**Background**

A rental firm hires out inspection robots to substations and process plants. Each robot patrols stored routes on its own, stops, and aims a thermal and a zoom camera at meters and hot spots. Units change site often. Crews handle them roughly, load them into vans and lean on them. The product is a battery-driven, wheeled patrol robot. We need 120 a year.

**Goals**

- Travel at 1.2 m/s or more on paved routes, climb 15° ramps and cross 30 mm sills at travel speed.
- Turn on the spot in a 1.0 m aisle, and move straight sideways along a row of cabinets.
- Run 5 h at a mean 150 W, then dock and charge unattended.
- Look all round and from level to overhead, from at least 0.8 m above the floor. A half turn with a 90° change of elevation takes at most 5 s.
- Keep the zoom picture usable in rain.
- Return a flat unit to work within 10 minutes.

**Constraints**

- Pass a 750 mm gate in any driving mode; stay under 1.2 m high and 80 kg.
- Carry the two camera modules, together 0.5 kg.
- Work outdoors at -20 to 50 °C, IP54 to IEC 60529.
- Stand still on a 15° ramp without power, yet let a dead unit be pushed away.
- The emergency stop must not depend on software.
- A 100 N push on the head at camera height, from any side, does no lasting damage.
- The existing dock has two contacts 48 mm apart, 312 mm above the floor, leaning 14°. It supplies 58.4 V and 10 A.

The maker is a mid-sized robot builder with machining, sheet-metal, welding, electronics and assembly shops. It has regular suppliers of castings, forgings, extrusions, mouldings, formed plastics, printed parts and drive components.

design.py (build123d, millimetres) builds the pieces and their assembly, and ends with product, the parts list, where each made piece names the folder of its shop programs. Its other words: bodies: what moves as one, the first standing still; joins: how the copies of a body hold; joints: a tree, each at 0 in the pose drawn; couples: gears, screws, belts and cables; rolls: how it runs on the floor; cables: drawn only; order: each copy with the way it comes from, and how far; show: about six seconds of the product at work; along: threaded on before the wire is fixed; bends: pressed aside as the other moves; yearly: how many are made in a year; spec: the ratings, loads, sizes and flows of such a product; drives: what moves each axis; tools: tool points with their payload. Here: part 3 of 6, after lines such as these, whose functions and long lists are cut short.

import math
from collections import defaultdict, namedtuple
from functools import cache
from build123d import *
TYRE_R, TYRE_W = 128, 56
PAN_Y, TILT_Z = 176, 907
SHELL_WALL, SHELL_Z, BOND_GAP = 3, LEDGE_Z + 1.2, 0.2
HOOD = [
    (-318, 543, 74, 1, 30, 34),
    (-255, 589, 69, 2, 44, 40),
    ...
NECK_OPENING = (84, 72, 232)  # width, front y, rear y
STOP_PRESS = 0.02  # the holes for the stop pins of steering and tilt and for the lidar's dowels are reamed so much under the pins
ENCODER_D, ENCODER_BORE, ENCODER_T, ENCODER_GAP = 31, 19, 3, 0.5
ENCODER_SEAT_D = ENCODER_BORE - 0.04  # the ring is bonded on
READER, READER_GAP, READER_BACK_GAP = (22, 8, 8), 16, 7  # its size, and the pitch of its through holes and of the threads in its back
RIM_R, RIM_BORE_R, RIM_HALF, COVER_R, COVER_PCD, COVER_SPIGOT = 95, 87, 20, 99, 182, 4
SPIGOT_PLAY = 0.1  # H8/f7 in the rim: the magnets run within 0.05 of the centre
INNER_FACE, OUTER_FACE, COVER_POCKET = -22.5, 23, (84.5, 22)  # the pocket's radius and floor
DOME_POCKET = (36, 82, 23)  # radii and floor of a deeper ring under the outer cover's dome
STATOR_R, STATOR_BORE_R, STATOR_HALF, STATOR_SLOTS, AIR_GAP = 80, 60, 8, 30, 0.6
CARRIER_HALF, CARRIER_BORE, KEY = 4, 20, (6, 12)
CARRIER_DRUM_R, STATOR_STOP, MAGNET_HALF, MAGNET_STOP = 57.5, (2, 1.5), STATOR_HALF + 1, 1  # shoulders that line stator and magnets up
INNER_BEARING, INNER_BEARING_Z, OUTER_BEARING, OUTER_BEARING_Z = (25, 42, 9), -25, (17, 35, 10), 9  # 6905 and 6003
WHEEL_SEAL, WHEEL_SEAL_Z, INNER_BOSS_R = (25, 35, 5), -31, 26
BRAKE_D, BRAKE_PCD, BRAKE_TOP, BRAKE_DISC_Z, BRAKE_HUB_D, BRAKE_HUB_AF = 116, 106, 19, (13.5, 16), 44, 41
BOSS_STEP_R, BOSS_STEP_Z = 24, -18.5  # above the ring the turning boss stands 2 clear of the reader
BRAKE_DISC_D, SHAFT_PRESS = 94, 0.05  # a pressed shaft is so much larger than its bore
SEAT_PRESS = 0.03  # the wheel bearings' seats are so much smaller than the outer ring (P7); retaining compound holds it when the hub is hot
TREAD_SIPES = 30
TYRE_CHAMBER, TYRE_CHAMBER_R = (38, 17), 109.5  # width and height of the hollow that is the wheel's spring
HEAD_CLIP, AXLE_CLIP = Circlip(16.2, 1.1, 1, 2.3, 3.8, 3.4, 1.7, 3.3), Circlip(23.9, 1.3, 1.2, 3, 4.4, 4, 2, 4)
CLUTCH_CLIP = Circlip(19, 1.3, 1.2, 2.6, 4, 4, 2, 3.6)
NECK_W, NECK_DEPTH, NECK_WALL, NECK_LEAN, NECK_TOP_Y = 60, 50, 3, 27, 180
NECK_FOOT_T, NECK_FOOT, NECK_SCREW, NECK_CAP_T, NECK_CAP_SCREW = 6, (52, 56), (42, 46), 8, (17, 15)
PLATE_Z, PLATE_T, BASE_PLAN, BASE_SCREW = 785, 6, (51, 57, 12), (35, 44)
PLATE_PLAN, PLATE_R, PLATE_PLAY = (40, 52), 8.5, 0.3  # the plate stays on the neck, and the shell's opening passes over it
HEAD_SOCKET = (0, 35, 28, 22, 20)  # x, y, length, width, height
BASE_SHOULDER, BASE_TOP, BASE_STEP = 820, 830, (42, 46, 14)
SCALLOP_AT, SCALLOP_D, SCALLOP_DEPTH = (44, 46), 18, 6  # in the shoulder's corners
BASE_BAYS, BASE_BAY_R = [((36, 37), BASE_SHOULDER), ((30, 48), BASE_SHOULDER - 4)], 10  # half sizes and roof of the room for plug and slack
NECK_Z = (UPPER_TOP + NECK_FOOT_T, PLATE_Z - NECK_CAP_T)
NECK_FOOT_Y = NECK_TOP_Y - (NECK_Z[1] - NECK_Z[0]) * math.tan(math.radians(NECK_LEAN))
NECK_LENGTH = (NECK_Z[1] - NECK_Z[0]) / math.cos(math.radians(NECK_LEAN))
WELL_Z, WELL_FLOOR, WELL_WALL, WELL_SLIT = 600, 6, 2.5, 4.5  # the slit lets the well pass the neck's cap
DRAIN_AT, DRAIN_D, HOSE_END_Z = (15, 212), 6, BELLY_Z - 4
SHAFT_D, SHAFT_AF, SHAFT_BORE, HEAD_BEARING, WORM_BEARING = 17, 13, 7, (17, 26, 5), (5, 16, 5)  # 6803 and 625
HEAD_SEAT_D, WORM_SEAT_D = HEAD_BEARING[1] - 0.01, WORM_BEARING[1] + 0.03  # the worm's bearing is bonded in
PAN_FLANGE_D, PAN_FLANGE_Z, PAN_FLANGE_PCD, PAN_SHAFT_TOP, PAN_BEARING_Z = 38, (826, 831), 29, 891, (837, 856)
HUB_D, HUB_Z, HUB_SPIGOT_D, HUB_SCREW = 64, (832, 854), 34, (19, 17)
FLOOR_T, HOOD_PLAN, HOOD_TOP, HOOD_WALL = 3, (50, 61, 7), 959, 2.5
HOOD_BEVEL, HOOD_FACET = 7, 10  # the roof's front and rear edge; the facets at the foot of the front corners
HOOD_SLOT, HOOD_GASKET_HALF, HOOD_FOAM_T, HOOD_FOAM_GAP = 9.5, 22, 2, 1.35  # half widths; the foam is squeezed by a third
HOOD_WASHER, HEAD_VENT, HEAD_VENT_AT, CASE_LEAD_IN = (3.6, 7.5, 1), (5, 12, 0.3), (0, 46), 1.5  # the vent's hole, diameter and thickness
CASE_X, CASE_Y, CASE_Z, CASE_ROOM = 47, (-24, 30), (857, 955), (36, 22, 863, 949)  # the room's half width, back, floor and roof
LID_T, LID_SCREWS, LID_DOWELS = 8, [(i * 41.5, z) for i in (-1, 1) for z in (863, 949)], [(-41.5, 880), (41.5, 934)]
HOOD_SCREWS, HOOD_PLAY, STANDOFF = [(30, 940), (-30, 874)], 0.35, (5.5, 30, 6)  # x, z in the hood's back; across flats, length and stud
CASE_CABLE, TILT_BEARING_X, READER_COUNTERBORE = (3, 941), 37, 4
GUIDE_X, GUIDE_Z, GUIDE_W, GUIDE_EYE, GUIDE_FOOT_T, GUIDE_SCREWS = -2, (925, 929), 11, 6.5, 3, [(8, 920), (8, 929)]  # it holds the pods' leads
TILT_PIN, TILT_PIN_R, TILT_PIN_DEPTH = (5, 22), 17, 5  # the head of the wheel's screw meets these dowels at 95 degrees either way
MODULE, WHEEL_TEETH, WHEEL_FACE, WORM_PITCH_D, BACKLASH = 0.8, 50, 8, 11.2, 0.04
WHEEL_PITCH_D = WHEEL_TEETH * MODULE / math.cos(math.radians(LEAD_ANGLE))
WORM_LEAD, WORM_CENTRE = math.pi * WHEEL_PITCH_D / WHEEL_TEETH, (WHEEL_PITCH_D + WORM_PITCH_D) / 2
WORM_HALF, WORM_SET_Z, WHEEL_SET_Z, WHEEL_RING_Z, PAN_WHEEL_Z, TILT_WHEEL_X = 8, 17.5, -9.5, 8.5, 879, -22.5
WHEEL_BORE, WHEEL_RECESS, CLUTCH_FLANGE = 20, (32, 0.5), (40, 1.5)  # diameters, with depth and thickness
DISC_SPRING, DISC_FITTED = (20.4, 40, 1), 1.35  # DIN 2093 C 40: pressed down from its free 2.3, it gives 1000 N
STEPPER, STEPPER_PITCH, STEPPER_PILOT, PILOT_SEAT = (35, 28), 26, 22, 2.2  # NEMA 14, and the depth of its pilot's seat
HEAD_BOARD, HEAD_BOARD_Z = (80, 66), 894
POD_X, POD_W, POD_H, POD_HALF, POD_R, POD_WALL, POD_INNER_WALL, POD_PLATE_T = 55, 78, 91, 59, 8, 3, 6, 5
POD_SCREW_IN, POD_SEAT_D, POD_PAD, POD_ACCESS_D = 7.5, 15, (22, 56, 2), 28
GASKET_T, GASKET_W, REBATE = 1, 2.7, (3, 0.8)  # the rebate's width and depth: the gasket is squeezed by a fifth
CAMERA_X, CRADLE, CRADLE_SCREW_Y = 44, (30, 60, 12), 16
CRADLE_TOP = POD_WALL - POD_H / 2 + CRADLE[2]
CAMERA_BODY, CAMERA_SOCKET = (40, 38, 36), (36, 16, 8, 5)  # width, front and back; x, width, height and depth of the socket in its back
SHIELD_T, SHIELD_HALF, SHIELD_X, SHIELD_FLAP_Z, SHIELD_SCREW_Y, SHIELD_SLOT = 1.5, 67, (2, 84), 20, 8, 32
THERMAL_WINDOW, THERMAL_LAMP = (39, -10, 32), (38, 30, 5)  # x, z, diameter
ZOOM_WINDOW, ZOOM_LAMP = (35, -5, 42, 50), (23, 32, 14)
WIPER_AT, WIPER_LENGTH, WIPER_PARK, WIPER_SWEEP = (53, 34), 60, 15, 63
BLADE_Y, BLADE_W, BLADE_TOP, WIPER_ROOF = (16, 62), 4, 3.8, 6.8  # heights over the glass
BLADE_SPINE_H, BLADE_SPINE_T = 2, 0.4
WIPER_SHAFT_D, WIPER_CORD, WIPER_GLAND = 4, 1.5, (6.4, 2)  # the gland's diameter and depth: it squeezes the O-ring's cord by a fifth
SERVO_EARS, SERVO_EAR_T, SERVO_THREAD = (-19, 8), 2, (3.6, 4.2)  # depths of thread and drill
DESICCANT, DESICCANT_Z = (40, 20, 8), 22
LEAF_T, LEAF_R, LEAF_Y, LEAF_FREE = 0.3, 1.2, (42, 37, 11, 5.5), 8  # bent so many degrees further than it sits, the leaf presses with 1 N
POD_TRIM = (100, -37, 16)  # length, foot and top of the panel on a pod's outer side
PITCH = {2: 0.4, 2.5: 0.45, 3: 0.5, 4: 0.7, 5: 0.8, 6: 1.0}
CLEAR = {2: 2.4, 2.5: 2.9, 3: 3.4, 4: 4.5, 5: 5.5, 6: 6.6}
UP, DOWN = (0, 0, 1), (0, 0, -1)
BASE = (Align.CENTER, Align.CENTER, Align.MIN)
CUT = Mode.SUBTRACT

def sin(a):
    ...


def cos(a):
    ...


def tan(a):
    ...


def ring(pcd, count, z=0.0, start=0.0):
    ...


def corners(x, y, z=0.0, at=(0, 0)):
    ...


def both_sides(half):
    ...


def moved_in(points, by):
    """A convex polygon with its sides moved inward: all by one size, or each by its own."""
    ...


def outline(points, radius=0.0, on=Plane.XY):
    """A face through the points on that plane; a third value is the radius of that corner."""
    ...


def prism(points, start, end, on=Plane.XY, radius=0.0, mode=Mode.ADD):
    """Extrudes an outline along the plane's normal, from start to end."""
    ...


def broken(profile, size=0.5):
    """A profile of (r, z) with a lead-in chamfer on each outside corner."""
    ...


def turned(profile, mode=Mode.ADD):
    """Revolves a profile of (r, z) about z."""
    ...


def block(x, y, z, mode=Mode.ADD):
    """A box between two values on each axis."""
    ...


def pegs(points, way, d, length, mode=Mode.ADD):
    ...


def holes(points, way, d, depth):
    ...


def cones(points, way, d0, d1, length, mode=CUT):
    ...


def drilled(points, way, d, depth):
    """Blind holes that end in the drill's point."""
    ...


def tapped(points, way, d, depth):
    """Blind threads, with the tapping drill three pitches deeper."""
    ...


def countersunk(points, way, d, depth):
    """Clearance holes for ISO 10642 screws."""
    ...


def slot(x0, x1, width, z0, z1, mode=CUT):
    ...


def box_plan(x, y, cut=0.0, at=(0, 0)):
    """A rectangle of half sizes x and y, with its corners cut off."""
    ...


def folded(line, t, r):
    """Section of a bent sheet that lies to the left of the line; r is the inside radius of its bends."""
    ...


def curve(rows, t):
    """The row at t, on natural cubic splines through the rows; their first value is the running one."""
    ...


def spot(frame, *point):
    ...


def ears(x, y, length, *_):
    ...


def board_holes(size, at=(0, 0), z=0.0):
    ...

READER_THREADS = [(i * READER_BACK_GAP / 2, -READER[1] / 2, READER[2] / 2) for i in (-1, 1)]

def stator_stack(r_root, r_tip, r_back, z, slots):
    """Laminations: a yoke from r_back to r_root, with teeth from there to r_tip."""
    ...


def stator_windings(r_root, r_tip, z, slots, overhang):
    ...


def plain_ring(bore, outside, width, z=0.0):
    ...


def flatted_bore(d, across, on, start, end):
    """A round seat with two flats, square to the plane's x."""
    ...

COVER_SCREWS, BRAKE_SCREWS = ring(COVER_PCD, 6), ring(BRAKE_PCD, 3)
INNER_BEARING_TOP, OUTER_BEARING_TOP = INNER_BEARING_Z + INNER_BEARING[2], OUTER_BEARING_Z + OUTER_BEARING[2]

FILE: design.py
def make_hub_stator():
    return stator_stack(STATOR_BORE_R + 5, STATOR_R, STATOR_BORE_R, (-STATOR_HALF, STATOR_HALF), STATOR_SLOTS)


def make_hub_windings():
    return stator_windings(STATOR_BORE_R + 5, STATOR_R, (-STATOR_HALF, STATOR_HALF), STATOR_SLOTS, 6)


def make_magnet_ring():
    return plain_ring(2 * (STATOR_R + AIR_GAP), 2 * RIM_BORE_R - 0.06, 2 * MAGNET_HALF, -MAGNET_HALF)


def make_brake_body():
    (low, high), gap = BRAKE_DISC_Z, BRAKE_DISC_D / 2 + 1
    with BuildPart() as body:
        turned([(24, CARRIER_HALF), (BRAKE_D / 2, CARRIER_HALF), (BRAKE_D / 2, BRAKE_TOP), (24, BRAKE_TOP), (24, high + 0.1), (gap, high + 0.1), (gap, low - 0.1), (24, low - 0.1)])
        holes([(x, y, CARRIER_HALF) for x, y, _ in BRAKE_SCREWS], UP, CLEAR[4], BRAKE_TOP)
    return body.part


def brake_hub(play=0.0):
    """The outer cover's hub, with four flats that drive the brake's disc."""
    with BuildPart() as hub:
        pegs([(0, 0, 0)], UP, BRAKE_HUB_D + play, OUTER_FACE)
        prism(box_plan((BRAKE_HUB_AF + play) / 2, (BRAKE_HUB_AF + play) / 2), 0, OUTER_FACE, mode=Mode.INTERSECT)
    return hub.part


def make_brake_disc():
    with BuildPart() as disc:
        pegs([(0, 0, BRAKE_DISC_Z[0])], UP, BRAKE_DISC_D, BRAKE_DISC_Z[1] - BRAKE_DISC_Z[0])
        add(brake_hub(0.1), mode=CUT)
    return disc.part


RIM_THREAD, RIM_WAIST_R, RIM_WAIST_HALF = 10.5, 90, 4.8  # a groove between the threads lightens it
RIM_SIDE = [(RIM_BORE_R, RIM_HALF), (RIM_R, RIM_HALF), (RIM_R, RIM_WAIST_HALF), (RIM_WAIST_R, RIM_WAIST_HALF)]
RIM_SHOULDER = [(RIM_BORE_R, -MAGNET_HALF), (RIM_BORE_R - MAGNET_STOP, -MAGNET_HALF), (RIM_BORE_R - MAGNET_STOP, -RIM_HALF)]
RIM_PROFILE = broken(RIM_SHOULDER + [(r, -z) for r, z in RIM_SIDE[1:]] + RIM_SIDE[::-1])


def make_rim():
    with BuildPart() as rim:
        turned(RIM_PROFILE)
        for side in (-1, 1):
            tapped([(x, y, side * RIM_HALF) for x, y, _ in COVER_SCREWS], (0, 0, -side), 4, RIM_THREAD)
    return rim.part


OUTER_SPIGOT_R = RIM_BORE_R - SPIGOT_PLAY / 2
INNER_SPIGOT_R = OUTER_SPIGOT_R - MAGNET_STOP
INNER_COVER_PROFILE = broken(
    [(WHEEL_SEAL[1] / 2, WHEEL_SEAL_Z - 0.5), (20, WHEEL_SEAL_Z - 0.5), (INNER_BOSS_R, INNER_BEARING_Z - 1), (INNER_BOSS_R, INNER_FACE), (COVER_R, INNER_FACE), (COVER_R, -RIM_HALF)]
    + [(INNER_SPIGOT_R, -RIM_HALF), (INNER_SPIGOT_R, COVER_SPIGOT - RIM_HALF), ((INNER_BEARING[1] - SEAT_PRESS) / 2, COVER_SPIGOT - RIM_HALF)]
    + [((INNER_BEARING[1] - SEAT_PRESS) / 2, INNER_BEARING_Z), (WHEEL_SEAL[1] / 2, INNER_BEARING_Z)]
)


def make_inner_cover():
    with BuildPart() as cover:
        turned(INNER_COVER_PROFILE)
        add(plain_ring(2 * INNER_BOSS_R, 2 * COVER_POCKET[0], COVER_SPIGOT, -RIM_HALF), mode=CUT)
        add(plain_ring(2 * BOSS_STEP_R, 2 * COVER_POCKET[0], COVER_SPIGOT, BOSS_STEP_Z), mode=CUT)
        holes([(x, y, INNER_FACE) for x, y, _ in COVER_SCREWS], UP, CLEAR[4], 3)
    return cover.part


DISH = (33, 24, 27.5)  # radius and floor of the dish in the middle, and the crown round it
OUTER_COVER_PROFILE = broken(
    [(0, OUTER_BEARING_TOP + 1.5), (13, OUTER_BEARING_TOP + 1.5), (13, OUTER_BEARING_TOP), ((OUTER_BEARING[1] - SEAT_PRESS) / 2, OUTER_BEARING_TOP), ((OUTER_BEARING[1] - SEAT_PRESS) / 2, OUTER_BEARING_Z)]
    + [(BRAKE_HUB_D / 2, OUTER_BEARING_Z), (BRAKE_HUB_D / 2, RIM_HALF - COVER_SPIGOT), (OUTER_SPIGOT_R, RIM_HALF - COVER_SPIGOT), (OUTER_SPIGOT_R, RIM_HALF), (COVER_R, RIM_HALF)]
    + [(COVER_R, OUTER_FACE), (86, OUTER_FACE), (84, 25), (DISH[0] + 8, DISH[2] - 1), (DISH[0] + 7, DISH[2]), (DISH[0] + 2, DISH[2]), (DISH[0] - 1.5, DISH[1]), (0, DISH[1])]
)


def make_outer_cover():
    with BuildPart() as pocket:
        pegs([(0, 0, OUTER_BEARING_Z)], UP, 2 * COVER_POCKET[0], COVER_POCKET[1] - OUTER_BEARING_Z)
        add(brake_hub(), mode=CUT)
    with BuildPart() as cover:
        turned(OUTER_COVER_PROFILE)
        add(pocket.part, mode=CUT)
        add(plain_ring(2 * DOME_POCKET[0], 2 * DOME_POCKET[1], DOME_POCKET[2]), mode=CUT)
        holes([(x, y, OUTER_FACE) for x, y, _ in COVER_SCREWS], DOWN, CLEAR[4], 3)
    return cover.part


def make_tyre():
    """Semi-pneumatic, about 80 N/mm: at 1.5 m/s an edge of 30 puts 115 N m on the reducer's bearing, a step of 50 puts 175."""
    half, bead = TYRE_W / 2, COVER_R + 0.5
    with BuildPart() as tyre:
        with BuildSketch(Plane.XZ):
            with BuildLine():
                Polyline((bead + 3, -half + 1.5), (bead, -OUTER_FACE), (bead, -RIM_HALF), (RIM_R, -RIM_HALF), (RIM_R, RIM_HALF), (bead, RIM_HALF), (bead, OUTER_FACE), (bead + 3, half - 1.5))
                for side in (-1, 1):
                    ThreePointArc((bead + 3, side * (half - 1.5)), (110, side * half), (121, side * 20))
                ThreePointArc((121, -20), (TYRE_R, 0), (121, 20))
            make_face()
            with Locations((TYRE_R, -6), (TYRE_R, 6)):
                Rectangle(5, 2, mode=CUT)
            with Locations((TYRE_CHAMBER_R, 0)):
                SlotOverall(*TYRE_CHAMBER, rotation=90, mode=CUT)
        revolve(axis=Axis.Z)
        sipe = Solid.make_box(6, 2, 17, Plane((-2, -1, -8.5)))
        add([Rot(0, 0, 360 * k / TREAD_SIPES) * Pos(123.4, 0, side * 16.5) * Rot(0, -side * 32, 0) * Rot(side * 30, 0, 0) * sipe for k in range(TREAD_SIPES) for side in (-1, 1)], mode=CUT)
    return tyre.part


# ================================================================ neck
NECK = Pos(0, NECK_FOOT_Y, NECK_Z[0]) * Rot(-NECK_LEAN, 0, 0)  # z runs up the tube
NECK_SPAN = NECK_DEPTH / cos(NECK_LEAN)


def make_neck_tube():
    slant = NECK_DEPTH * tan(NECK_LEAN)
    with BuildPart() as tube:
        prism(box_plan(NECK_W / 2, NECK_DEPTH / 2), -slant, NECK_LENGTH + slant, radius=NECK_WALL + 1)
        prism(box_plan(NECK_W / 2 - NECK_WALL, NECK_DEPTH / 2 - NECK_WALL), -slant, NECK_LENGTH + slant, radius=1, mode=CUT)
        ends = [(-NECK_DEPTH, -slant), (NECK_DEPTH, slant), (NECK_DEPTH, NECK_LENGTH + slant), (-NECK_DEPTH, NECK_LENGTH - slant)]
        prism(ends, -NECK_W, NECK_W, Plane.YZ, mode=Mode.INTERSECT)
    return tube.part


def make_neck_foot():
    with BuildPart() as foot:
        prism(box_plan(*NECK_FOOT), 0, NECK_FOOT_T, radius=8)
        holes([(0, 0, 0)], UP, 36, NECK_FOOT_T)
        holes(corners(*NECK_SCREW), UP, CLEAR[6], NECK_FOOT_T)
    return foot.part


def make_neck_cap():
    with BuildPart() as cap:
        prism(box_plan(NECK_W / 2, NECK_SPAN / 2), 0, NECK_CAP_T, radius=NECK_WALL + 1)
        holes([(0, 0, 0)], UP, 20, NECK_CAP_T)
        holes(corners(*NECK_CAP_SCREW), UP, 5, NECK_CAP_T)
    return cap.part


NECK_PANEL_HALF, NECK_PANEL_Z, TAPE_T = NECK_W / 2 - NECK_WALL - 1, (NECK_LENGTH - 160, NECK_LENGTH - 26), 0.8


def make_panel_tape():
    with BuildPart() as tape:
        block((1 - NECK_PANEL_HALF, NECK_PANEL_HALF - 1), (-NECK_DEPTH / 2 - TAPE_T, -NECK_DEPTH / 2), NECK_PANEL_Z)
    return tape.part


def make_neck_panel():
    """The crowned inset on the neck's front."""
    half, y = NECK_PANEL_HALF, -NECK_DEPTH / 2 - TAPE_T
    with BuildPart() as panel:
        sections = []
        for z, crown in zip(NECK_PANEL_Z, (9, 3)):
            edge = [Vector(-half, y - 1.5, z), Vector(-half, y, z), Vector(half, y, z), Vector(half, y - 1.5, z)]
            sections.append(Face(Wire([*Wire.make_polygon(edge, close=False).edges(), Edge.make_three_point_arc(edge[3], (0, y - crown, z), edge[0])])))
        loft(sections, ruled=True)
    return panel.part


def neck_passage(play, front):
    return NECK * Solid.make_box(NECK_W + 2 * play, NECK_DEPTH + play + front, 120, Plane((-NECK_W / 2 - play, -NECK_DEPTH / 2 - front, 0)))


def make_neck_well():
    """A rain tray round the neck."""
    width, front, rear = NECK_OPENING
    plan, half = box_plan(width / 2 + 6, (rear - front) / 2 + 14, at=(0, (front + rear) / 2 - 10)), width / 2 + 7
    with BuildPart() as well:
        sections = []
        for y, z, x, drop, *_ in (curve(HOOD, y) for y in range(front - 26, rear + 12, 13)):
            crown = z - (SHELL_WALL + 0.5) * math.hypot(1, curve(HOOD, y + 1)[1] - z)
            side = [Vector(i * half, y, h) for i, h in ((-1, crown - drop * (half / x) ** 2), (-1, WELL_Z), (1, WELL_Z), (1, crown - drop * (half / x) ** 2))]
            sections.append(Face(Wire([*Wire.make_polygon(side, close=False).edges(), Edge.make_three_point_arc(side[3], (0, y, crown), side[0])])))
        loft(sections, ruled=True)
        prism(plan, WELL_Z - 1, PLATE_Z, radius=6, mode=Mode.INTERSECT)
        prism(moved_in(plan, WELL_WALL), WELL_Z + WELL_FLOOR, PLATE_Z, radius=6 - WELL_WALL, mode=CUT)
        add(neck_passage(0.15, WELL_SLIT), mode=CUT)
        holes([(*DRAIN_AT, WELL_Z)], UP, DRAIN_D, WELL_FLOOR)
    return well.part


def make_well_seal():  # drawn as the slit squeezes it, by a quarter
    with BuildPart() as strip:
        block((-NECK_W, NECK_W), (0, NECK_TOP_Y), (WELL_Z, WELL_Z + WELL_FLOOR))
        add(neck_passage(0.15, WELL_SLIT), mode=Mode.INTERSECT)
        add(neck_passage(1, 0), mode=CUT)
    return strip.part


# ================================================================ pan and tilt head; x and y from the pan axis
BASE_Z = PLATE_Z + PLATE_T
PLATE_SCREWS = corners(*NECK_CAP_SCREW, BASE_Z, (0, NECK_TOP_Y - PAN_Y))
PAN_FLANGE_SCREWS = ring(PAN_FLANGE_PCD, 4, start=45)
SLIP_RING = (12.5, 24, 18, 1.5)  # capsule's diameter and length, flange's diameter and thickness


def plate_outline(play=0.0):
    return outline(moved_in(box_plan(*PLATE_PLAN), -play), PLATE_R + play, Plane.XY.offset(PLATE_Z))


def make_head_plate():
    with BuildPart() as plate:
        extrude(plate_outline(), PLATE_T)
        countersunk(PLATE_SCREWS, DOWN, 5, PLATE_T)
        holes(corners(*BASE_SCREW, PLATE_Z), UP, CLEAR[4], PLATE_T)
        holes([(*p, PLATE_Z) for p in ears(*HEAD_SOCKET)], UP, 4, PLATE_T)
        holes([(0, NECK_TOP_Y - PAN_Y, PLATE_Z)], UP, 20, PLATE_T)
    return plate.part

def make_head_base():
    """Its rim comes down round the head plate, locates on it and sheds the rain past the joint."""
    rise = BASE_TOP - BASE_SHOULDER
    with BuildPart() as base:
        prism(box_plan(*BASE_PLAN), PLATE_Z, BASE_SHOULDER)
        holes(corners(*SCALLOP_AT, BASE_SHOULDER), DOWN, SCALLOP_D, SCALLOP_DEPTH)
        loft([outline(moved_in(box_plan(*BASE_STEP), inset), on=Plane.XY.offset(BASE_SHOULDER + inset)) for inset in (0, rise)], ruled=True)
        extrude(plate_outline(PLATE_PLAY), PLATE_T, mode=CUT)
        for bay, roof in BASE_BAYS:
            prism(box_plan(*bay), BASE_Z, roof, radius=BASE_BAY_R, mode=CUT)
        holes([(0, 0, BASE_TOP)], DOWN, PAN_FLANGE_D + 0.05, BASE_TOP - PAN_FLANGE_Z[0])
        holes([(0, 0, BASE_SHOULDER)], UP, SLIP_RING[0] + 0.5, rise)
        holes([(x, y, BASE_SHOULDER) for x, y, _ in PAN_FLANGE_SCREWS], UP, CLEAR[4], rise)
        tapped(corners(*BASE_SCREW, BASE_Z), UP, 4, 11)
    return base.part


PAN_CLIP_Z, PAN_BORE = PAN_BEARING_Z[1] + HEAD_BEARING[2], 10
PAN_SHAFT_PROFILE = broken(
    [(PAN_BORE / 2, PAN_FLANGE_Z[0] + SLIP_RING[3]), (SLIP_RING[2] / 2 + 0.1, PAN_FLANGE_Z[0] + SLIP_RING[3]), (SLIP_RING[2] / 2 + 0.1, PAN_FLANGE_Z[0]), (PAN_FLANGE_D / 2, PAN_FLANGE_Z[0])]
    + [(PAN_FLANGE_D / 2, PAN_FLANGE_Z[1]), (10, PAN_FLANGE_Z[1]), (10, PAN_BEARING_Z[0]), (SHAFT_D / 2, PAN_BEARING_Z[0]), (SHAFT_D / 2, PAN_CLIP_Z), (HEAD_CLIP.groove / 2, PAN_CLIP_Z)]
    + [(HEAD_CLIP.groove / 2, PAN_CLIP_Z + HEAD_CLIP.groove_w), (SHAFT_D / 2, PAN_CLIP_Z + HEAD_CLIP.groove_w), (SHAFT_D / 2, PAN_SHAFT_TOP), (PAN_BORE / 2, PAN_SHAFT_TOP)]
)
PAN_WHEEL_SCREW = (0, -SHAFT_D / 2, PAN_WHEEL_Z + WHEEL_SET_Z)


def make_pan_shaft():
    with BuildPart() as shaft:
        turned(PAN_SHAFT_PROFILE)
        holes([(x, y, PAN_FLANGE_Z[0]) for x, y, _ in PAN_FLANGE_SCREWS], UP, 4, PAN_FLANGE_Z[1] - PAN_FLANGE_Z[0])
        holes([PAN_WHEEL_SCREW], (0, 1, 0), 4, SHAFT_D / 2)
    return shaft.part


def make_slip_ring_stator():
    d, length, flange, t = SLIP_RING
    with BuildPart() as stator:
        turned([(0, -length), (d / 2, -length), (d / 2, 0), (flange / 2, 0), (flange / 2, t), (3.05, t), (3.05, -length + 3), (0, -length + 3)])
    return stator.part


def make_slip_ring_rotor():
    with BuildPart() as rotor:
        pegs([(0, 0, 3.05 - SLIP_RING[1])], UP, 6, SLIP_RING[1] + 6)
    return rotor.part


HUB_SCREWS, HUB_SCREW_SEAT = corners(*HUB_SCREW), HUB_Z[0] + 6
PAN_HUB_PROFILE = broken(
    [(HEAD_SEAT_D / 2, HUB_Z[0]), (HUB_D / 2, HUB_Z[0]), (HUB_D / 2, HUB_Z[1]), (HUB_SPIGOT_D / 2 - 0.02, HUB_Z[1]), (HUB_SPIGOT_D / 2 - 0.02, PAN_CLIP_Z + 1), (HEAD_SEAT_D / 2, PAN_CLIP_Z + 1)]
    + [(HEAD_SEAT_D / 2, PAN_BEARING_Z[1]), (11.8, PAN_BEARING_Z[1]), (11.8, PAN_BEARING_Z[0] + HEAD_BEARING[2]), (HEAD_SEAT_D / 2, PAN_BEARING_Z[0] + HEAD_BEARING[2])]
)


def make_pan_hub():
    with BuildPart() as hub:
        turned(PAN_HUB_PROFILE)
        holes([(x, y, HUB_Z[0]) for x, y, _ in HUB_SCREWS], UP, CLEAR[3], HUB_Z[1] - HUB_Z[0])
        holes([(x, y, HUB_Z[0]) for x, y, _ in HUB_SCREWS], UP, 6.5, HUB_SCREW_SEAT - HUB_Z[0])
    return hub.part


HOOD_OUTLINE, HOOD_WALLS = box_plan(*HOOD_PLAN), [1.6, HOOD_PLAN[0] - CASE_X - HOOD_PLAY, 1.6, HOOD_WALL] * 2
HOOD_FOOT = [cut if cut[1] < 0 else p for p, cut in zip(HOOD_OUTLINE, box_plan(*HOOD_PLAN[:2], HOOD_PLAN[2] + HOOD_FACET))]
FLOOR_PLAN = moved_in(HOOD_FOOT, [wall + HOOD_FOAM_GAP for wall in HOOD_WALLS])


def make_head_floor():
    with BuildPart() as floor:
        prism(FLOOR_PLAN, HUB_Z[1], CASE_Z[0])
        holes([(*HEAD_VENT_AT, HUB_Z[1])], UP, HEAD_VENT[0], FLOOR_T)
        holes([(0, 0, HUB_Z[1])], UP, HUB_SPIGOT_D + 0.4, FLOOR_T)
        holes([(x, y, HUB_Z[1]) for x, y, _ in HUB_SCREWS], UP, CLEAR[3], FLOOR_T)
    return floor.part


def make_floor_seal():  # foam tape round the floor's edge; the hood's foot slides over it
    with BuildPart() as tape:
        prism(moved_in(FLOOR_PLAN, -HOOD_FOAM_T), HUB_Z[1], CASE_Z[0])
        prism(FLOOR_PLAN, HUB_Z[1], CASE_Z[0], mode=CUT)
    return tape.part


def make_head_vent():  # the closed head breathes and dries through it
    with BuildPart() as patch:
        pegs([(0, 0, 0)], UP, *HEAD_VENT[1:])
    return patch.part


# Each worm's z runs rearward to its motor, and its x points at the wheel; each wheel's x points at its worm.
PAN_WORM = Plane((WORM_CENTRE, 0, PAN_WHEEL_Z), (-1, 0, 0), (0, 1, 0)).location
TILT_WORM = Plane((TILT_WHEEL_X, 0, TILT_Z + WORM_CENTRE), (0, 0, -1), (0, 1, 0)).location
PAN_WHEEL = Pos(0, 0, PAN_WHEEL_Z)
TILT_WHEEL = Plane((TILT_WHEEL_X, 0, TILT_Z), (0, 0, 1), (1, 0, 0)).location
STEPPER_SCREWS = corners(STEPPER_PITCH / 2, STEPPER_PITCH / 2, CASE_Y[1])
PAN_TRACK_Z, TILT_TRACK_X = (at + WHEEL_RING_Z + ENCODER_T / 2 for at in (PAN_WHEEL_Z, TILT_WHEEL_X))  # the middles of the encoders' rings
READER_Y = CASE_Y[0] + READER[1] / 2
READERS = [at * Pos(0, 0, -READER[2] / 2) for at in (Pos(0, READER_Y, PAN_TRACK_Z), Pos(TILT_TRACK_X, READER_Y, TILT_Z) * Rot(0, 90, 0))]
LID_READER_SCREWS = [spot(reader, x, y - LID_T, z) for reader in READERS for x, y, z in READER_THREADS]
TILT_PINS = [(TILT_WHEEL_X + WHEEL_SET_Z + 0.5, CASE_ROOM[1], TILT_Z + k * TILT_PIN_R) for k in (-1, 1)]
STANDOFF_Y = HOOD_PLAN[1] - HOOD_WALL - STANDOFF[1]
CASE_PLAN = both_sides([(CASE_X, CASE_Z[0]), (CASE_X, CASE_Z[1] - CASE_LEAD_IN), (CASE_X - CASE_LEAD_IN, CASE_Z[1])])  # the hood's gaskets ride up its bevels
# Through these holes a key tightens each worm on its motor, once the lid's bearing has placed it. The hood's gasket closes the one in the side.
KEY_HOLES = [((CASE_X, WORM_SET_Z, PAN_WHEEL_Z), (-1, 0, 0), CASE_X - CASE_ROOM[0]), ((TILT_WHEEL_X, WORM_SET_Z, CASE_Z[1]), DOWN, CASE_Z[1] - CASE_ROOM[3])]
HEAD_BOARD_FACE = Plane((0, CASE_Y[0] - LID_T, HEAD_BOARD_Z), (1, 0, 0), (0, -1, 0)).location


def make_gear_case():
    half, back, floor, roof = CASE_ROOM
    with BuildPart() as case:
        prism(CASE_PLAN, -CASE_Y[1], -CASE_Y[0], Plane.XZ)
        prism(box_plan(half, (roof - floor) / 2, at=(0, (roof + floor) / 2)), -back, -CASE_Y[0], Plane.XZ, 8.5, CUT)
        for worm in (PAN_WORM, TILT_WORM):
            holes([spot(worm, 0, 0, CASE_Y[1])], (0, -1, 0), STEPPER_PILOT + 0.05, PILOT_SEAT)
            holes([spot(worm, 0, 0, CASE_Y[1])], (0, -1, 0), 14, CASE_Y[1] - back)
            tapped([spot(worm, *p) for p in STEPPER_SCREWS], (0, -1, 0), 3, 5)
        for at, way, wall in KEY_HOLES:
            holes([at], way, 3, wall + 3)
        holes([(CASE_CABLE[0], back, CASE_CABLE[1])], (0, 1, 0), 14, CASE_Y[1] - back)
        tapped([(x, CASE_Y[0], z) for x, z in LID_SCREWS], (0, 1, 0), 3, 9)
        drilled([(x, CASE_Y[0], z) for x, z in LID_DOWELS], (0, 1, 0), 3, 6)
        holes(TILT_PINS, (0, 1, 0), TILT_PIN[0] - STOP_PRESS, TILT_PIN_DEPTH)  # the stop pins bear on flat floors
        holes([(x, STANDOFF_Y, z) for x, z in HOOD_SCREWS], (0, 1, 0), 10, CASE_Y[1] - STANDOFF_Y)
        holes([(x, back, z) for x, z in HOOD_SCREWS + GUIDE_SCREWS], (0, 1, 0), 3, CASE_Y[1] - back)
        for i in (-1, 1):
            holes([(i * CASE_X, 0, TILT_Z)], (-i, 0, 0), HEAD_SEAT_D, CASE_X - TILT_BEARING_X)
            holes([(i * CASE_X, 0, TILT_Z)], (-i, 0, 0), 23, CASE_X - half)
        holes([(0, 0, CASE_Z[0])], UP, HUB_SPIGOT_D, floor - CASE_Z[0])
        holes([(x, y, CASE_Z[0]) for x, y, _ in HUB_SCREWS], UP, 3, floor - CASE_Z[0])
    return case.part


def make_gear_case_lid():
    inside, out = CASE_Y[0], (0, -1, 0)
    with BuildPart() as lid:
        block((-CASE_X + 0.5, CASE_X - 0.5), (inside - LID_T, inside), (CASE_Z[0] + 0.5, CASE_Z[1]))
        for worm in (PAN_WORM, TILT_WORM):
            holes([spot(worm, 0, 0, inside)], out, WORM_SEAT_D, WORM_BEARING[2])
            holes([spot(worm, 0, 0, inside)], out, 12, LID_T)
        holes([(x, inside, z) for x, z in LID_SCREWS], out, CLEAR[3], LID_T)
        holes([(x, inside, z) for x, z in LID_DOWELS], out, 3.03, LID_T)
        holes([(CASE_CABLE[0], inside, CASE_CABLE[1])], out, 14, LID_T)
        holes(LID_READER_SCREWS, (0, 1, 0), CLEAR[2.5], LID_T)
        holes(LID_READER_SCREWS, (0, 1, 0), 5, READER_COUNTERBORE)
        holes([spot(HEAD_BOARD_FACE, *p) for p in board_holes(HEAD_BOARD)], (0, 1, 0), 3, LID_T)
    return lid.part


def make_lead_guide():
    """The pods' five leads are tied in its eye."""
    back, (x, low), (_, high) = CASE_ROOM[1], *GUIDE_SCREWS
    left, right = GUIDE_X - GUIDE_W / 2, GUIDE_X + GUIDE_W / 2
    with BuildPart() as guide:
        prism([(left, back), (left, -GUIDE_W / 2, 5), (right, -GUIDE_W / 2, 5), (right, back)], *GUIDE_Z)
        holes([(GUIDE_X, 0, GUIDE_Z[0])], UP, GUIDE_EYE, GUIDE_Z[1] - GUIDE_Z[0])
        fillet(guide.edges(Select.LAST).filter_by(GeomType.CIRCLE), 1)
        block((left, x + 4), (back - GUIDE_FOOT_T, back), (low - 4, high + 4))
        holes([(u, back, z) for u, z in GUIDE_SCREWS], (0, -1, 0), CLEAR[3], GUIDE_FOOT_T)
    return guide.part


def make_stepper():
    side, length = STEPPER
    with BuildPart() as motor:
        prism(box_plan(side / 2, side / 2, 2), CASE_Y[1], CASE_Y[1] + length)
        pegs([(0, 0, CASE_Y[1])], DOWN, STEPPER_PILOT, 2)
        holes([(0, 0, CASE_Y[1] - 2)], UP, 5.1, length - 2)
        holes(STEPPER_SCREWS, UP, 3.2, length)
        holes([(x, y, z + length) for x, y, z in STEPPER_SCREWS], DOWN, 6, 7)
    return motor.part


def make_stepper_shaft():
    with BuildPart() as shaft:
        pegs([(0, 0, CASE_Y[1] - 20)], UP, 5, 20 + STEPPER[1] - 4.05)
        block((-3, -2), (-3, 3), (CASE_Y[1] - 20, CASE_Y[1] - 4), CUT)
    return shaft.part


WORM_R, WORM_NECK_R, WORM_HUB = WORM_PITCH_D / 2 + MODULE, 4, (12, 23)
WORM_END, WORM_THREAD = CASE_Y[0] - WORM_BEARING[2] + 0.2, 7  # a screw in this end clamps the bearing, which takes the thrust both ways
WORM_ROOT_R = WORM_PITCH_D / 2 - 1.25 * MODULE
WORM_ROOT_W = WORM_LEAD / 2 + BACKLASH - 2.5 * MODULE * tan(20)
WORM_BEVEL = 2  # the thread's ends are turned off at 45 degrees to below its root, so that it runs out without a feather edge
WORM_CREST = WORM_HALF - WORM_BEVEL
WORM_PROFILE = broken(
    [(0, WORM_END), (WORM_BEARING[0] / 2, WORM_END), (WORM_BEARING[0] / 2, CASE_Y[0]), (WORM_NECK_R, CASE_Y[0]), (WORM_NECK_R, WORM_NECK_R - WORM_R - WORM_CREST), (WORM_R, -WORM_CREST)]
    + [(WORM_R, WORM_CREST), (WORM_R - WORM_BEVEL, WORM_HALF), (WORM_R - WORM_BEVEL, WORM_HUB[0]), (WORM_R, WORM_HUB[0]), (WORM_R, WORM_HUB[1]), (0, WORM_HUB[1])],
    0.3,
)


def make_worm():  # one start, right hand, with a hardened thread
    rise = WORM_R + 0.3 - WORM_ROOT_R
    gap = [(WORM_ROOT_R, -WORM_ROOT_W / 2), (WORM_ROOT_R + rise, -WORM_ROOT_W / 2 - rise * tan(20))]
    groove = Solid.sweep(outline(gap + [(r, -z) for r, z in reversed(gap)], on=Plane.XZ), Edge.make_helix(WORM_LEAD, WORM_LEAD, WORM_ROOT_R), is_frenet=True)
    with BuildPart() as worm:
        turned(WORM_PROFILE)
        for k in range(-4, 4):
            add(Pos(0, 0, k * WORM_LEAD) * groove, mode=CUT)
        drilled([(0, 0, WORM_HUB[1])], DOWN, 5.02, 14)
        tapped([(0, 0, WORM_END)], UP, 3, WORM_THREAD)
        holes([(0, 0, WORM_SET_Z)], (-1, 0, 0), 3, WORM_R + 1)
    return worm.part


def wheel_flank(r, z, side):
    """Angle of a tooth's flank: as near to the tooth's middle as the worm's thread comes while the two turn together."""

    def reach(a):
        out = WORM_CENTRE - r * cos(a)
        half = (WORM_ROOT_W - 2 * BACKLASH) / 2 + (math.hypot(out, z) - WORM_ROOT_R) * tan(20)
        along = r * sin(a) - WORM_LEAD * math.atan2(z, out) / math.tau
        return side * a + math.degrees((half - side * along) / (WHEEL_PITCH_D / 2))

    return side * min(reach(a) for a in range(-20, 21))


WHEEL_TIP_R = WHEEL_PITCH_D / 2 + 1.5 * MODULE


def wheel_teeth(z):
    """The wheel's outline at that height; its roots follow the worm round."""
    root = WORM_CENTRE - math.sqrt((WORM_R + MODULE / 4) ** 2 - z**2)
    flanks = [[(r, wheel_flank(r, z, side)) for r in (root, (root + WHEEL_TIP_R) / 2, WHEEL_TIP_R)] for side in (-1, 1)]
    at = lambda k, r, a: Vector(r * cos(a + 360 * k / WHEEL_TEETH), r * sin(a + 360 * k / WHEEL_TEETH), z)
    edges = []
    for k in range(WHEEL_TEETH):
        up, down = ([at(k, *p) for p in flank] for flank in flanks)
        edges += [Edge.make_three_point_arc(*up), Edge.make_line(up[2], down[2]), Edge.make_three_point_arc(*down[::-1])]
        edges.append(Edge.make_line(down[0], at(k + 1, *flanks[0][0])))
    return Face(Wire(edges))


def make_worm_wheel():
    """Throated, so that it bears on the worm along a line. It runs in worm gear grease.."""
    with BuildPart() as wheel:
        loft([wheel_teeth(k * WHEEL_FACE / 2) for k in (-1, 0, 1)])
        Torus(WORM_CENTRE, WORM_PITCH_D / 2 - MODULE, rotation=(0, 0, 180 / WHEEL_TEETH), mode=CUT)
        holes([(0, 0, -WHEEL_FACE / 2)], UP, WHEEL_BORE, WHEEL_FACE)
        for side in (-1, 1):
            holes([(0, 0, side * WHEEL_FACE / 2)], (0, 0, -side), *WHEEL_RECESS)
    return wheel.part


WHEEL_HUB_R, WHEEL_FLAT_R, WHEEL_HUB_Z, WHEEL_SCREW_HOLE = 13.5, 13, -13, 4.1
CLUTCH_BACK, CLUTCH_CLIP_Z, CLUTCH_SLEEVE_R = -WHEEL_FACE / 2 - CLUTCH_FLANGE[1], WHEEL_FACE / 2 + DISC_FITTED, WHEEL_BORE / 2 - 0.015
CLUTCH_GROOVE = (CLUTCH_CLIP_Z + CLUTCH_CLIP.t - CLUTCH_CLIP.groove_w, CLUTCH_CLIP_Z + CLUTCH_CLIP.t)
CLUTCH_HUB_PROFILE = broken(
    [(SHAFT_D / 2 + 0.015, WHEEL_HUB_Z), (WHEEL_HUB_R, WHEEL_HUB_Z), (WHEEL_HUB_R, CLUTCH_BACK), (CLUTCH_FLANGE[0] / 2, CLUTCH_BACK), (CLUTCH_FLANGE[0] / 2, -WHEEL_FACE / 2)]
    + [(CLUTCH_SLEEVE_R, -WHEEL_FACE / 2), (CLUTCH_SLEEVE_R, CLUTCH_GROOVE[0]), *((CLUTCH_CLIP.groove / 2, z) for z in CLUTCH_GROOVE), (CLUTCH_SLEEVE_R, CLUTCH_GROOVE[1])]
    + [(CLUTCH_SLEEVE_R, WHEEL_RING_Z), (ENCODER_SEAT_D / 2, WHEEL_RING_Z), (ENCODER_SEAT_D / 2, WHEEL_RING_Z + ENCODER_T), (SHAFT_D / 2 + 0.015, WHEEL_RING_Z + ENCODER_T)],
    0.3,
)


def make_clutch_hub():
    """A cross screw into the shaft places and drives it. A disc spring clamps the wheel on its flange, and lets it slip at 2.3 to 3.4 N m
    when the head is pushed by hand."""
    with BuildPart() as hub:
        turned(CLUTCH_HUB_PROFILE)
        for j in (-1, 1):
            block((-WHEEL_HUB_R, WHEEL_HUB_R), (j * WHEEL_FLAT_R, j * WHEEL_TIP_R), (WHEEL_HUB_Z, CLUTCH_BACK), CUT)
        holes([(0, -20, WHEEL_SET_Z)], (0, 1, 0), WHEEL_SCREW_HOLE, 40)
    return hub.part


def make_disc_spring():  # as it is fitted
    bore, outside, t = DISC_SPRING
    with BuildPart() as disc:
        turned([(outside / 2, 0), (outside / 2, t), (bore / 2, DISC_FITTED), (bore / 2, DISC_FITTED - t)])
    return disc.part


TILT_CLIP_X, TILT_END = TILT_BEARING_X + HEAD_BEARING[2], POD_X + POD_INNER_WALL + 9
TILT_FLATS, TILT_WINDOW = (POD_X, POD_X + POD_INNER_WALL - 0.5), (26, 16)  # the window's middle and length
TILT_HALF = [(SHAFT_D / 2, TILT_CLIP_X), (HEAD_CLIP.groove / 2, TILT_CLIP_X), (HEAD_CLIP.groove / 2, TILT_CLIP_X + HEAD_CLIP.groove_w), (SHAFT_D / 2, TILT_CLIP_X + HEAD_CLIP.groove_w)]
TILT_HALF += [(SHAFT_D / 2, POD_X), (POD_SEAT_D / 2, POD_X), (POD_SEAT_D / 2, TILT_FLATS[1]), (5.3, TILT_FLATS[1]), (5.3, TILT_FLATS[1] + 2), (6, TILT_FLATS[1] + 2), (6, TILT_END), (SHAFT_BORE / 2, TILT_END)]
TILT_SHAFT_PROFILE = broken([(r, -z) for r, z in reversed(TILT_HALF)] + TILT_HALF, 0.3)
TILT_WHEEL_SCREW = (0, SHAFT_D / 2, TILT_WHEEL_X + WHEEL_SET_Z)
TILT_SHAFT = Plane((0, 0, TILT_Z), (0, 0, 1), (1, 0, 0)).location  # its x points up, its y forward


def make_tilt_shaft():
    with BuildPart() as shaft:
        turned(TILT_SHAFT_PROFILE)
        for i, j, _ in corners(1, 1):
            block((-10, 10), (j * SHAFT_AF / 2, j * 10), (i * TILT_FLATS[0], i * TILT_FLATS[1]), CUT)
        holes([TILT_WHEEL_SCREW], (0, -1, 0), 4, SHAFT_D / 2)
        prism(box_plan(3.3, TILT_WINDOW[1] / 2, at=(0, TILT_WINDOW[0])), 0, 10, Plane.YZ, 3.2, CUT)  # for the pods' leads; it never faces the pan shaft
    return shaft.part


def hood_block(walls, facet_z, top, bevel, edge=0.0):
    foot, plan = moved_in(HOOD_FOOT, walls), moved_in(HOOD_OUTLINE, walls)
    half = max(y for _, y in plan)
    with BuildPart() as body:
        prism(plan, HUB_Z[1], top)
        if edge:
            chamfer(body.edges().group_by(Axis.Z)[-1], edge)
        prism(both_sides([(half, HUB_Z[1]), (half, top - bevel), (half - bevel, top)]), -HOOD_PLAN[0], HOOD_PLAN[0], Plane.YZ, mode=Mode.INTERSECT)
        for i in (-1, 1):
            split(bisect_by=Plane((i * foot[0][0], foot[0][1], facet_z), z_dir=(-i, 1, 1)))
    return body.part


def about_tilt_shaft(half, foot):
    """An upright slot that ends round the tilt shaft, in y and z."""
    return [(-half, foot), (half, foot), (half, TILT_Z + half, half - 0.1), (-half, TILT_Z + half, half - 0.1)]


HOOD_GASKET_X = CASE_X + HOOD_FOAM_GAP


def make_hood_gasket():
    """Soft closed-cell EPDM foam, stuck in a recess of the hood. It bears on the gear case all round the hood's slot and stands on the floor's seal.."""
    with BuildPart() as gasket:
        for half, mode in ((HOOD_GASKET_HALF, Mode.ADD), (HOOD_SLOT, CUT)):
            prism(about_tilt_shaft(half, CASE_Z[0]), HOOD_GASKET_X - HOOD_FOAM_T, HOOD_GASKET_X, Plane.YZ, mode=mode)
    return gasket.part


def make_head_hood():
    recess = HOOD_GASKET_HALF + 0.3
    with BuildPart() as hood:
        add(hood_block(0, HUB_Z[1], HOOD_TOP, HOOD_BEVEL, 3))
        add(hood_block(HOOD_WALLS, CASE_Z[0], CASE_Z[1] + 0.5, HOOD_BEVEL - HOOD_WALL), mode=CUT)
        prism(moved_in(HOOD_FOOT, HOOD_WALLS), HUB_Z[1], CASE_Z[0], mode=CUT)  # the land for the floor's seal
        prism(about_tilt_shaft(HOOD_SLOT, HUB_Z[1]), -60, 60, Plane.YZ, mode=CUT)
        prism(about_tilt_shaft(recess, CASE_Z[0]), -HOOD_GASKET_X, HOOD_GASKET_X, Plane.YZ, mode=CUT)  # the gaskets' recesses run out in a ramp
        prism(both_sides([(HOOD_GASKET_X - FLOOR_T, HUB_Z[1]), (HOOD_GASKET_X, CASE_Z[0])]), -recess, recess, Plane.XZ, mode=CUT)
        holes([(x, HOOD_PLAN[1], z) for x, z in HOOD_SCREWS], (0, -1, 0), CLEAR[3], HOOD_WALL)  # it lifts off with the pods in place
    return hood.part


def make_hood_standoff():
    across, length, stud = STANDOFF
    with BuildPart() as standoff:
        prism([p[:2] for p in ring(across / cos(30), 6)], 0, length)
        pegs([(0, 0, 0)], DOWN, 3, stud)
        holes([(0, 0, length)], DOWN, 3, stud + 1)
    return standoff.part


# ================================================================ camera pods; x runs outward from the pod's inner side, z = 0 is the tilt axis
POD_PLAN = box_plan(POD_W / 2, POD_H / 2, at=(POD_W / 2, 0))
POD_SCREWS = [p[:2] for p in corners(POD_W / 2 - POD_SCREW_IN, POD_H / 2 - POD_SCREW_IN, at=(POD_W / 2, 0))]
CRADLE_SCREWS = [(CAMERA_X, j * CRADLE_SCREW_Y) for j in (-1, 1)]
SHIELD_SCREWS = [(POD_W / 2, j * SHIELD_SCREW_Y) for j in (-1, 1)]
SHIELD_Z = POD_H / 2 + POD_PAD[2]


def pod_section():
    """The extruded section, with a lug in each corner and a pad for the sun shield."""
    x0, x1, z, lug = POD_INNER_WALL, POD_W - POD_WALL, POD_H / 2 - POD_WALL, POD_SCREW_IN + 4.5
    top = [(x1, POD_H / 2 - lug, 1), (POD_W - lug, POD_H / 2 - lug, 4), (POD_W - lug, z, 1), (lug, z, 1), (lug, POD_H / 2 - lug, 4), (x0, POD_H / 2 - lug, 1)]
    with BuildSketch() as section:
        add(outline(POD_PLAN, POD_R))
        add(outline([(POD_PAD[0], z), (POD_PAD[1], z), (POD_PAD[1], SHIELD_Z), (POD_PAD[0], SHIELD_Z)]))
        add(outline(top + [(x, -y, r) for x, y, r in reversed(top)]), mode=CUT)
    return section.sketch


def make_pod_body():
    with BuildPart() as body:
        extrude(Plane.XZ * pod_section(), POD_HALF, both=True)
        add(flatted_bore(POD_SEAT_D + 0.05, SHAFT_AF + 0.05, Plane.YZ, 0, POD_INNER_WALL), mode=CUT)
        holes([(POD_W, 0, 0)], (-1, 0, 0), POD_ACCESS_D, POD_WALL)  # for the nut's socket
        for j in (-1, 1):
            tapped([(x, j * POD_HALF, z) for x, z in POD_SCREWS], (0, -j, 0), 3, 8)
        countersunk([(*p, -POD_H / 2) for p in CRADLE_SCREWS], UP, 3, POD_WALL)
        holes([(*p, SHIELD_Z) for p in SHIELD_SCREWS], DOWN, 3, POD_WALL + POD_PAD[2])
    return body.part


def pod_outline(inset=0.0):
    return outline(box_plan(POD_W / 2 - inset, POD_H / 2 - inset), POD_R - inset)


def make_pod_gasket():
    with BuildPart() as gasket:
        extrude(pod_outline(REBATE[0] - GASKET_W), GASKET_T)
        extrude(pod_outline(REBATE[0]), GASKET_T, mode=CUT)
    return gasket.part


def pod_plate():
    """An end plate, lying with its outer face up; x from the plate's middle. It seats on the lugs, with the gasket in a rebate."""
    with BuildPart() as plate:
        extrude(pod_outline(), POD_PLATE_T)
        extrude(pod_outline(), REBATE[1], mode=CUT)
        extrude(pod_outline(REBATE[0]), REBATE[1])
        countersunk(PLATE_HOLES, DOWN, 3, POD_PLATE_T)
    return plate.part


PLATE_HOLES = [(x - POD_W / 2, z, POD_PLATE_T) for x, z in POD_SCREWS]
GLASS_T, GLASS_LAP = 2, 3
THERMAL_AT, THERMAL_LAMP_AT = ((POD_W / 2 - x, z, POD_PLATE_T) for x, z, _ in (THERMAL_WINDOW, THERMAL_LAMP))
ZOOM_AT, ZOOM_LAMP_AT, WIPER_PIVOT = ((x - POD_W / 2, z, POD_PLATE_T) for x, z, *_ in (ZOOM_WINDOW, ZOOM_LAMP, WIPER_AT))
SERVO_SCREWS = [(WIPER_PIVOT[0] + x, WIPER_PIVOT[1], 0) for x in SERVO_EARS]


def make_pod_rear_plate():
    return pod_plate()


def make_thermal_plate():
    with BuildPart() as plate:
        add(pod_plate())
        holes([THERMAL_AT], DOWN, THERMAL_WINDOW[2] + 1, GLASS_T + 0.5)
        holes([THERMAL_AT], DOWN, THERMAL_WINDOW[2] - 2 * GLASS_LAP, POD_PLATE_T)
        holes([THERMAL_LAMP_AT], DOWN, THERMAL_LAMP[2] + 0.1, POD_PLATE_T)
    return plate.part


def zoom_plan(grow):
    return box_plan(ZOOM_WINDOW[2] / 2 + grow, ZOOM_WINDOW[3] / 2 + grow, at=ZOOM_AT[:2])


def make_zoom_plate():
    with BuildPart() as plate:
        add(pod_plate())
        prism(zoom_plan(1), POD_PLATE_T - GLASS_T, POD_PLATE_T, radius=17, mode=CUT)
        prism(zoom_plan(-GLASS_LAP), 0, POD_PLATE_T, radius=16 - GLASS_LAP, mode=CUT)
        holes([ZOOM_LAMP_AT], DOWN, ZOOM_LAMP[2] + 0.5, POD_PLATE_T)
        holes([WIPER_PIVOT], DOWN, WIPER_SHAFT_D + 0.2, POD_PLATE_T)
        holes([(*WIPER_PIVOT[:2], 0)], UP, *WIPER_GLAND)  # the servo's face closes it
        for d, depth in zip((2, 2 - PITCH[2]), SERVO_THREAD):
            holes(SERVO_SCREWS, UP, d, depth)
    return plate.part


def make_thermal_window():
    with BuildPart() as window:
        pegs([(*THERMAL_AT[:2], POD_PLATE_T - GLASS_T - 0.5)], UP, THERMAL_WINDOW[2], GLASS_T)
    return window.part


def make_zoom_window():
    with BuildPart() as window:
        prism(zoom_plan(0), POD_PLATE_T - GLASS_T, POD_PLATE_T, radius=16)
    return window.part


def pod_lamp(d, depth):
    with BuildPart() as lamp:
        turned([(0, -depth), (d / 2 + 1, -depth), (d / 2 + 1, 0), (d / 2, 0), (d / 2, POD_PLATE_T + 0.5, 1), (0, POD_PLATE_T + 0.5)])
    return lamp.part


def make_status_lamp():
    return pod_lamp(THERMAL_LAMP[2], 2)


def make_fill_lamp():
    with BuildPart() as lamp:
        add(pod_lamp(ZOOM_LAMP[2], 10))
        cones([(0, 0, POD_PLATE_T + 0.5)], DOWN, 9, 3, 2.5)
    return lamp.part


def make_wiper_motor():
    with BuildPart() as motor:
        block((-17, 6), (-6, 6), (-24, 0))
        slot(*SERVO_EARS, 5, -SERVO_EAR_T, 0, Mode.ADD)
        holes([(x, 0, 0) for x in SERVO_EARS], DOWN, CLEAR[2], SERVO_EAR_T)
        holes([(0, 0, 0)], DOWN, WIPER_SHAFT_D + 0.1, 10)
    return motor.part


def make_wiper_shaft():
    with BuildPart() as shaft:
        pegs([(0, 0, -9.95)], UP, WIPER_SHAFT_D, POD_PLATE_T + 15.95)
    return shaft.part


def make_wiper_seal():  # an O-ring in silicone grease
    with BuildPart() as seal:
        Torus((WIPER_SHAFT_D + WIPER_CORD) / 2, WIPER_CORD / 2)
    return seal.part


def make_desiccant_pack():  # it keeps the window from fogging inside
    with BuildPart() as pack:
        Box(*DESICCANT, align=BASE)
    return pack.part


def make_wiper_arm():
    """A channel that covers the leaf spring and guides the blade's back."""
    foot, roof = POD_PLATE_T + 1, POD_PLATE_T + WIPER_ROOF
    with BuildPart() as arm:
        prism([(-3.8, 0), (3.8, 0), (3, -WIPER_LENGTH + 6), (-3, -WIPER_LENGTH + 6)], foot + 2, roof + 0.8)
        block((-BLADE_W / 2 - 0.2, BLADE_W / 2 + 0.2), (-WIPER_LENGTH, 0), (foot, roof), CUT)
        pegs([(0, 0, foot)], UP, 10, roof + 1.2 - foot)
        holes([(0, 0, foot)], UP, WIPER_SHAFT_D, 5)
    return arm.part


LEAF_LINE = [(-y, POD_PLATE_T + z) for y, z in zip(LEAF_Y, [BLADE_TOP] * 2 + [WIPER_ROOF - LEAF_T] * 2)]


def make_wiper_spring():
    with BuildPart() as leaf:
        prism(folded(LEAF_LINE, LEAF_T, LEAF_R), -BLADE_W / 2, BLADE_W / 2, Plane.YZ)
    return leaf.part


def make_wiper_blade():  # its thin lip trails on the glass
    half, shoulder = BLADE_W / 2 - BLADE_SPINE_T, BLADE_TOP - BLADE_SPINE_H + 0.2
    section = [(0.2, -0.1), (0.3, shoulder), (half, shoulder), (half, BLADE_TOP - BLADE_SPINE_T)]
    with BuildPart() as blade:
        prism(both_sides([(x, POD_PLATE_T + z) for x, z in section]), *BLADE_Y, Plane.XZ)
    return blade.part


def make_blade_spine():
    """A steel channel round the rubber's back; it spreads the leaf's force over the whole lip."""
    top, ends = POD_PLATE_T + BLADE_TOP, [-y for y in BLADE_Y]
    with BuildPart() as spine:
        block((-BLADE_W / 2, BLADE_W / 2), ends, (top - BLADE_SPINE_H, top))
        block((BLADE_SPINE_T - BLADE_W / 2, BLADE_W / 2 - BLADE_SPINE_T), ends, (top - BLADE_SPINE_H, top - BLADE_SPINE_T), CUT)
    return spine.part


def make_camera_cradle():  # bedded in thermal paste, it leads the camera's heat into the pod's wall
    with BuildPart() as cradle:
        with Locations((CAMERA_X, 0, CRADLE_TOP - CRADLE[2])):
            Box(*CRADLE, align=BASE)
        holes([(*p, CRADLE_TOP) for p in CRADLE_SCREWS], DOWN, CLEAR[3], CRADLE[2])
    return cradle.part


def camera_module(height, lens, lens_d, front):
    (width, ahead, behind), (x, socket_w, socket_h, socket_out) = CAMERA_BODY, CAMERA_SOCKET
    with BuildPart() as camera:
        block((CAMERA_X - width / 2, CAMERA_X + width / 2), (-front * behind, front * ahead), (CRADLE_TOP, CRADLE_TOP + height))
        block((x - socket_w / 2, x + socket_w / 2), (-front * behind, -front * (behind + socket_out)), (-socket_h / 2, socket_h / 2))
        pegs([(lens[0], front * ahead, lens[1])], (0, front, 0), lens_d, POD_HALF - ahead - 1)
        cones([(lens[0], front * (POD_HALF - 1), lens[1])], (0, -front, 0), lens_d - 4, 10, 4)
        holes([(*p, CRADLE_TOP) for p in CRADLE_SCREWS], UP, 3, 6)
    return camera.part


def make_zoom_camera():
    return camera_module(50, (ZOOM_WINDOW[0] + 4, ZOOM_WINDOW[1]), 28, -1)


def make_thermal_camera():
    return camera_module(40, THERMAL_WINDOW, 28, 1)


SHIELD_LINE = [(SHIELD_X[1], SHIELD_FLAP_Z), (SHIELD_X[1], SHIELD_Z + SHIELD_T), (SHIELD_X[0], SHIELD_Z + SHIELD_T)]
SHIELD_R = 8


def make_sun_shield():
    with BuildPart() as shield:
        prism(folded(SHIELD_LINE, SHIELD_T, SHIELD_R), -SHIELD_HALF, SHIELD_HALF, Plane.XZ)
        with BuildSketch(Plane((POD_W / 2, 0, SHIELD_Z))):  # the shield is slid fore or aft, and clamped
            SlotOverall(SHIELD_SLOT, CLEAR[3], rotation=90)
        extrude(amount=SHIELD_T, mode=CUT)
    return shield.part


def make_pod_side_panel():
    with BuildPart() as panel:
        prism(box_plan(POD_TRIM[0] / 2, (POD_TRIM[2] - POD_TRIM[1]) / 2), 0, 1, radius=3)
    return panel.part


# ================================================================ standard parts
HEADS = {"ISO4762": {2: 3.8, 2.5: 4.5, 3: 5.5, 4: 7, 5: 8.5, 6: 10, 6.35: 9.5}, "ISO7380": {3: 5.7, 4: 7.6, 5: 9.5}, "TAPPING": {3.5: 6.6, 4.8: 9.1}}
KEY_AF = {2: 1.5, 2.5: 2, 3: 2.5, 4: 3, 5: 4, 6: 5, 6.35: 4.76}

def make_screw(standard, d, length):
    r, tip = d / 2, 0.12 * d
    shank = [(0, -length), (r - tip, -length), (r, tip - length)]
    with BuildPart() as screw:
        if standard == "ISO4762":
            top, key = d, KEY_AF[d]
            turned(shank + [(r, 0), (HEADS[standard][d] / 2, 0), (HEADS[standard][d] / 2, 0.9 * d), (HEADS[standard][d] / 2 - 0.1 * d, d), (0, d)])
        elif standard == "ISO7380":
            top, key, head = 0.55 * d, 0.62 * d, HEADS[standard][d] / 2
            turned(shank + [(r, 0), (head, 0), (head, 0.15 * top), (0.9 * head, 0.4 * top), (0.68 * head, 0.78 * top), (0.42 * head, top), (0, top)])
        elif standard == "ISO10642":
            top, key = 0, 0.62 * d
            turned(shank + [(r, -0.62 * d), (1.12 * d, 0), (0, 0)])
        elif standard == "ISO4026":
            top, key = 0, d / 2
            turned(shank + [(r, 0), (0, 0)])
        else:
            top, key, head = 0.83 * d, 0.6 * d, HEADS[standard][d] / 2
            turned([(0, -length), (0.1 * d, -length), (r, 0.8 * d - length), (r, 0), (head, 0), (head, 0.58 * top), (0.68 * head, top), (0, top)])
        prism([p[:2] for p in ring(key / cos(30), 6)], top - 0.35 * d, top, mode=CUT)
    return screw.part


def make_nut(d, across, height):
    with BuildPart() as nut:
        prism([p[:2] for p in ring(across / cos(30), 6)], 0, height)
        holes([(0, 0, 0)], UP, d, height)
    return nut.part
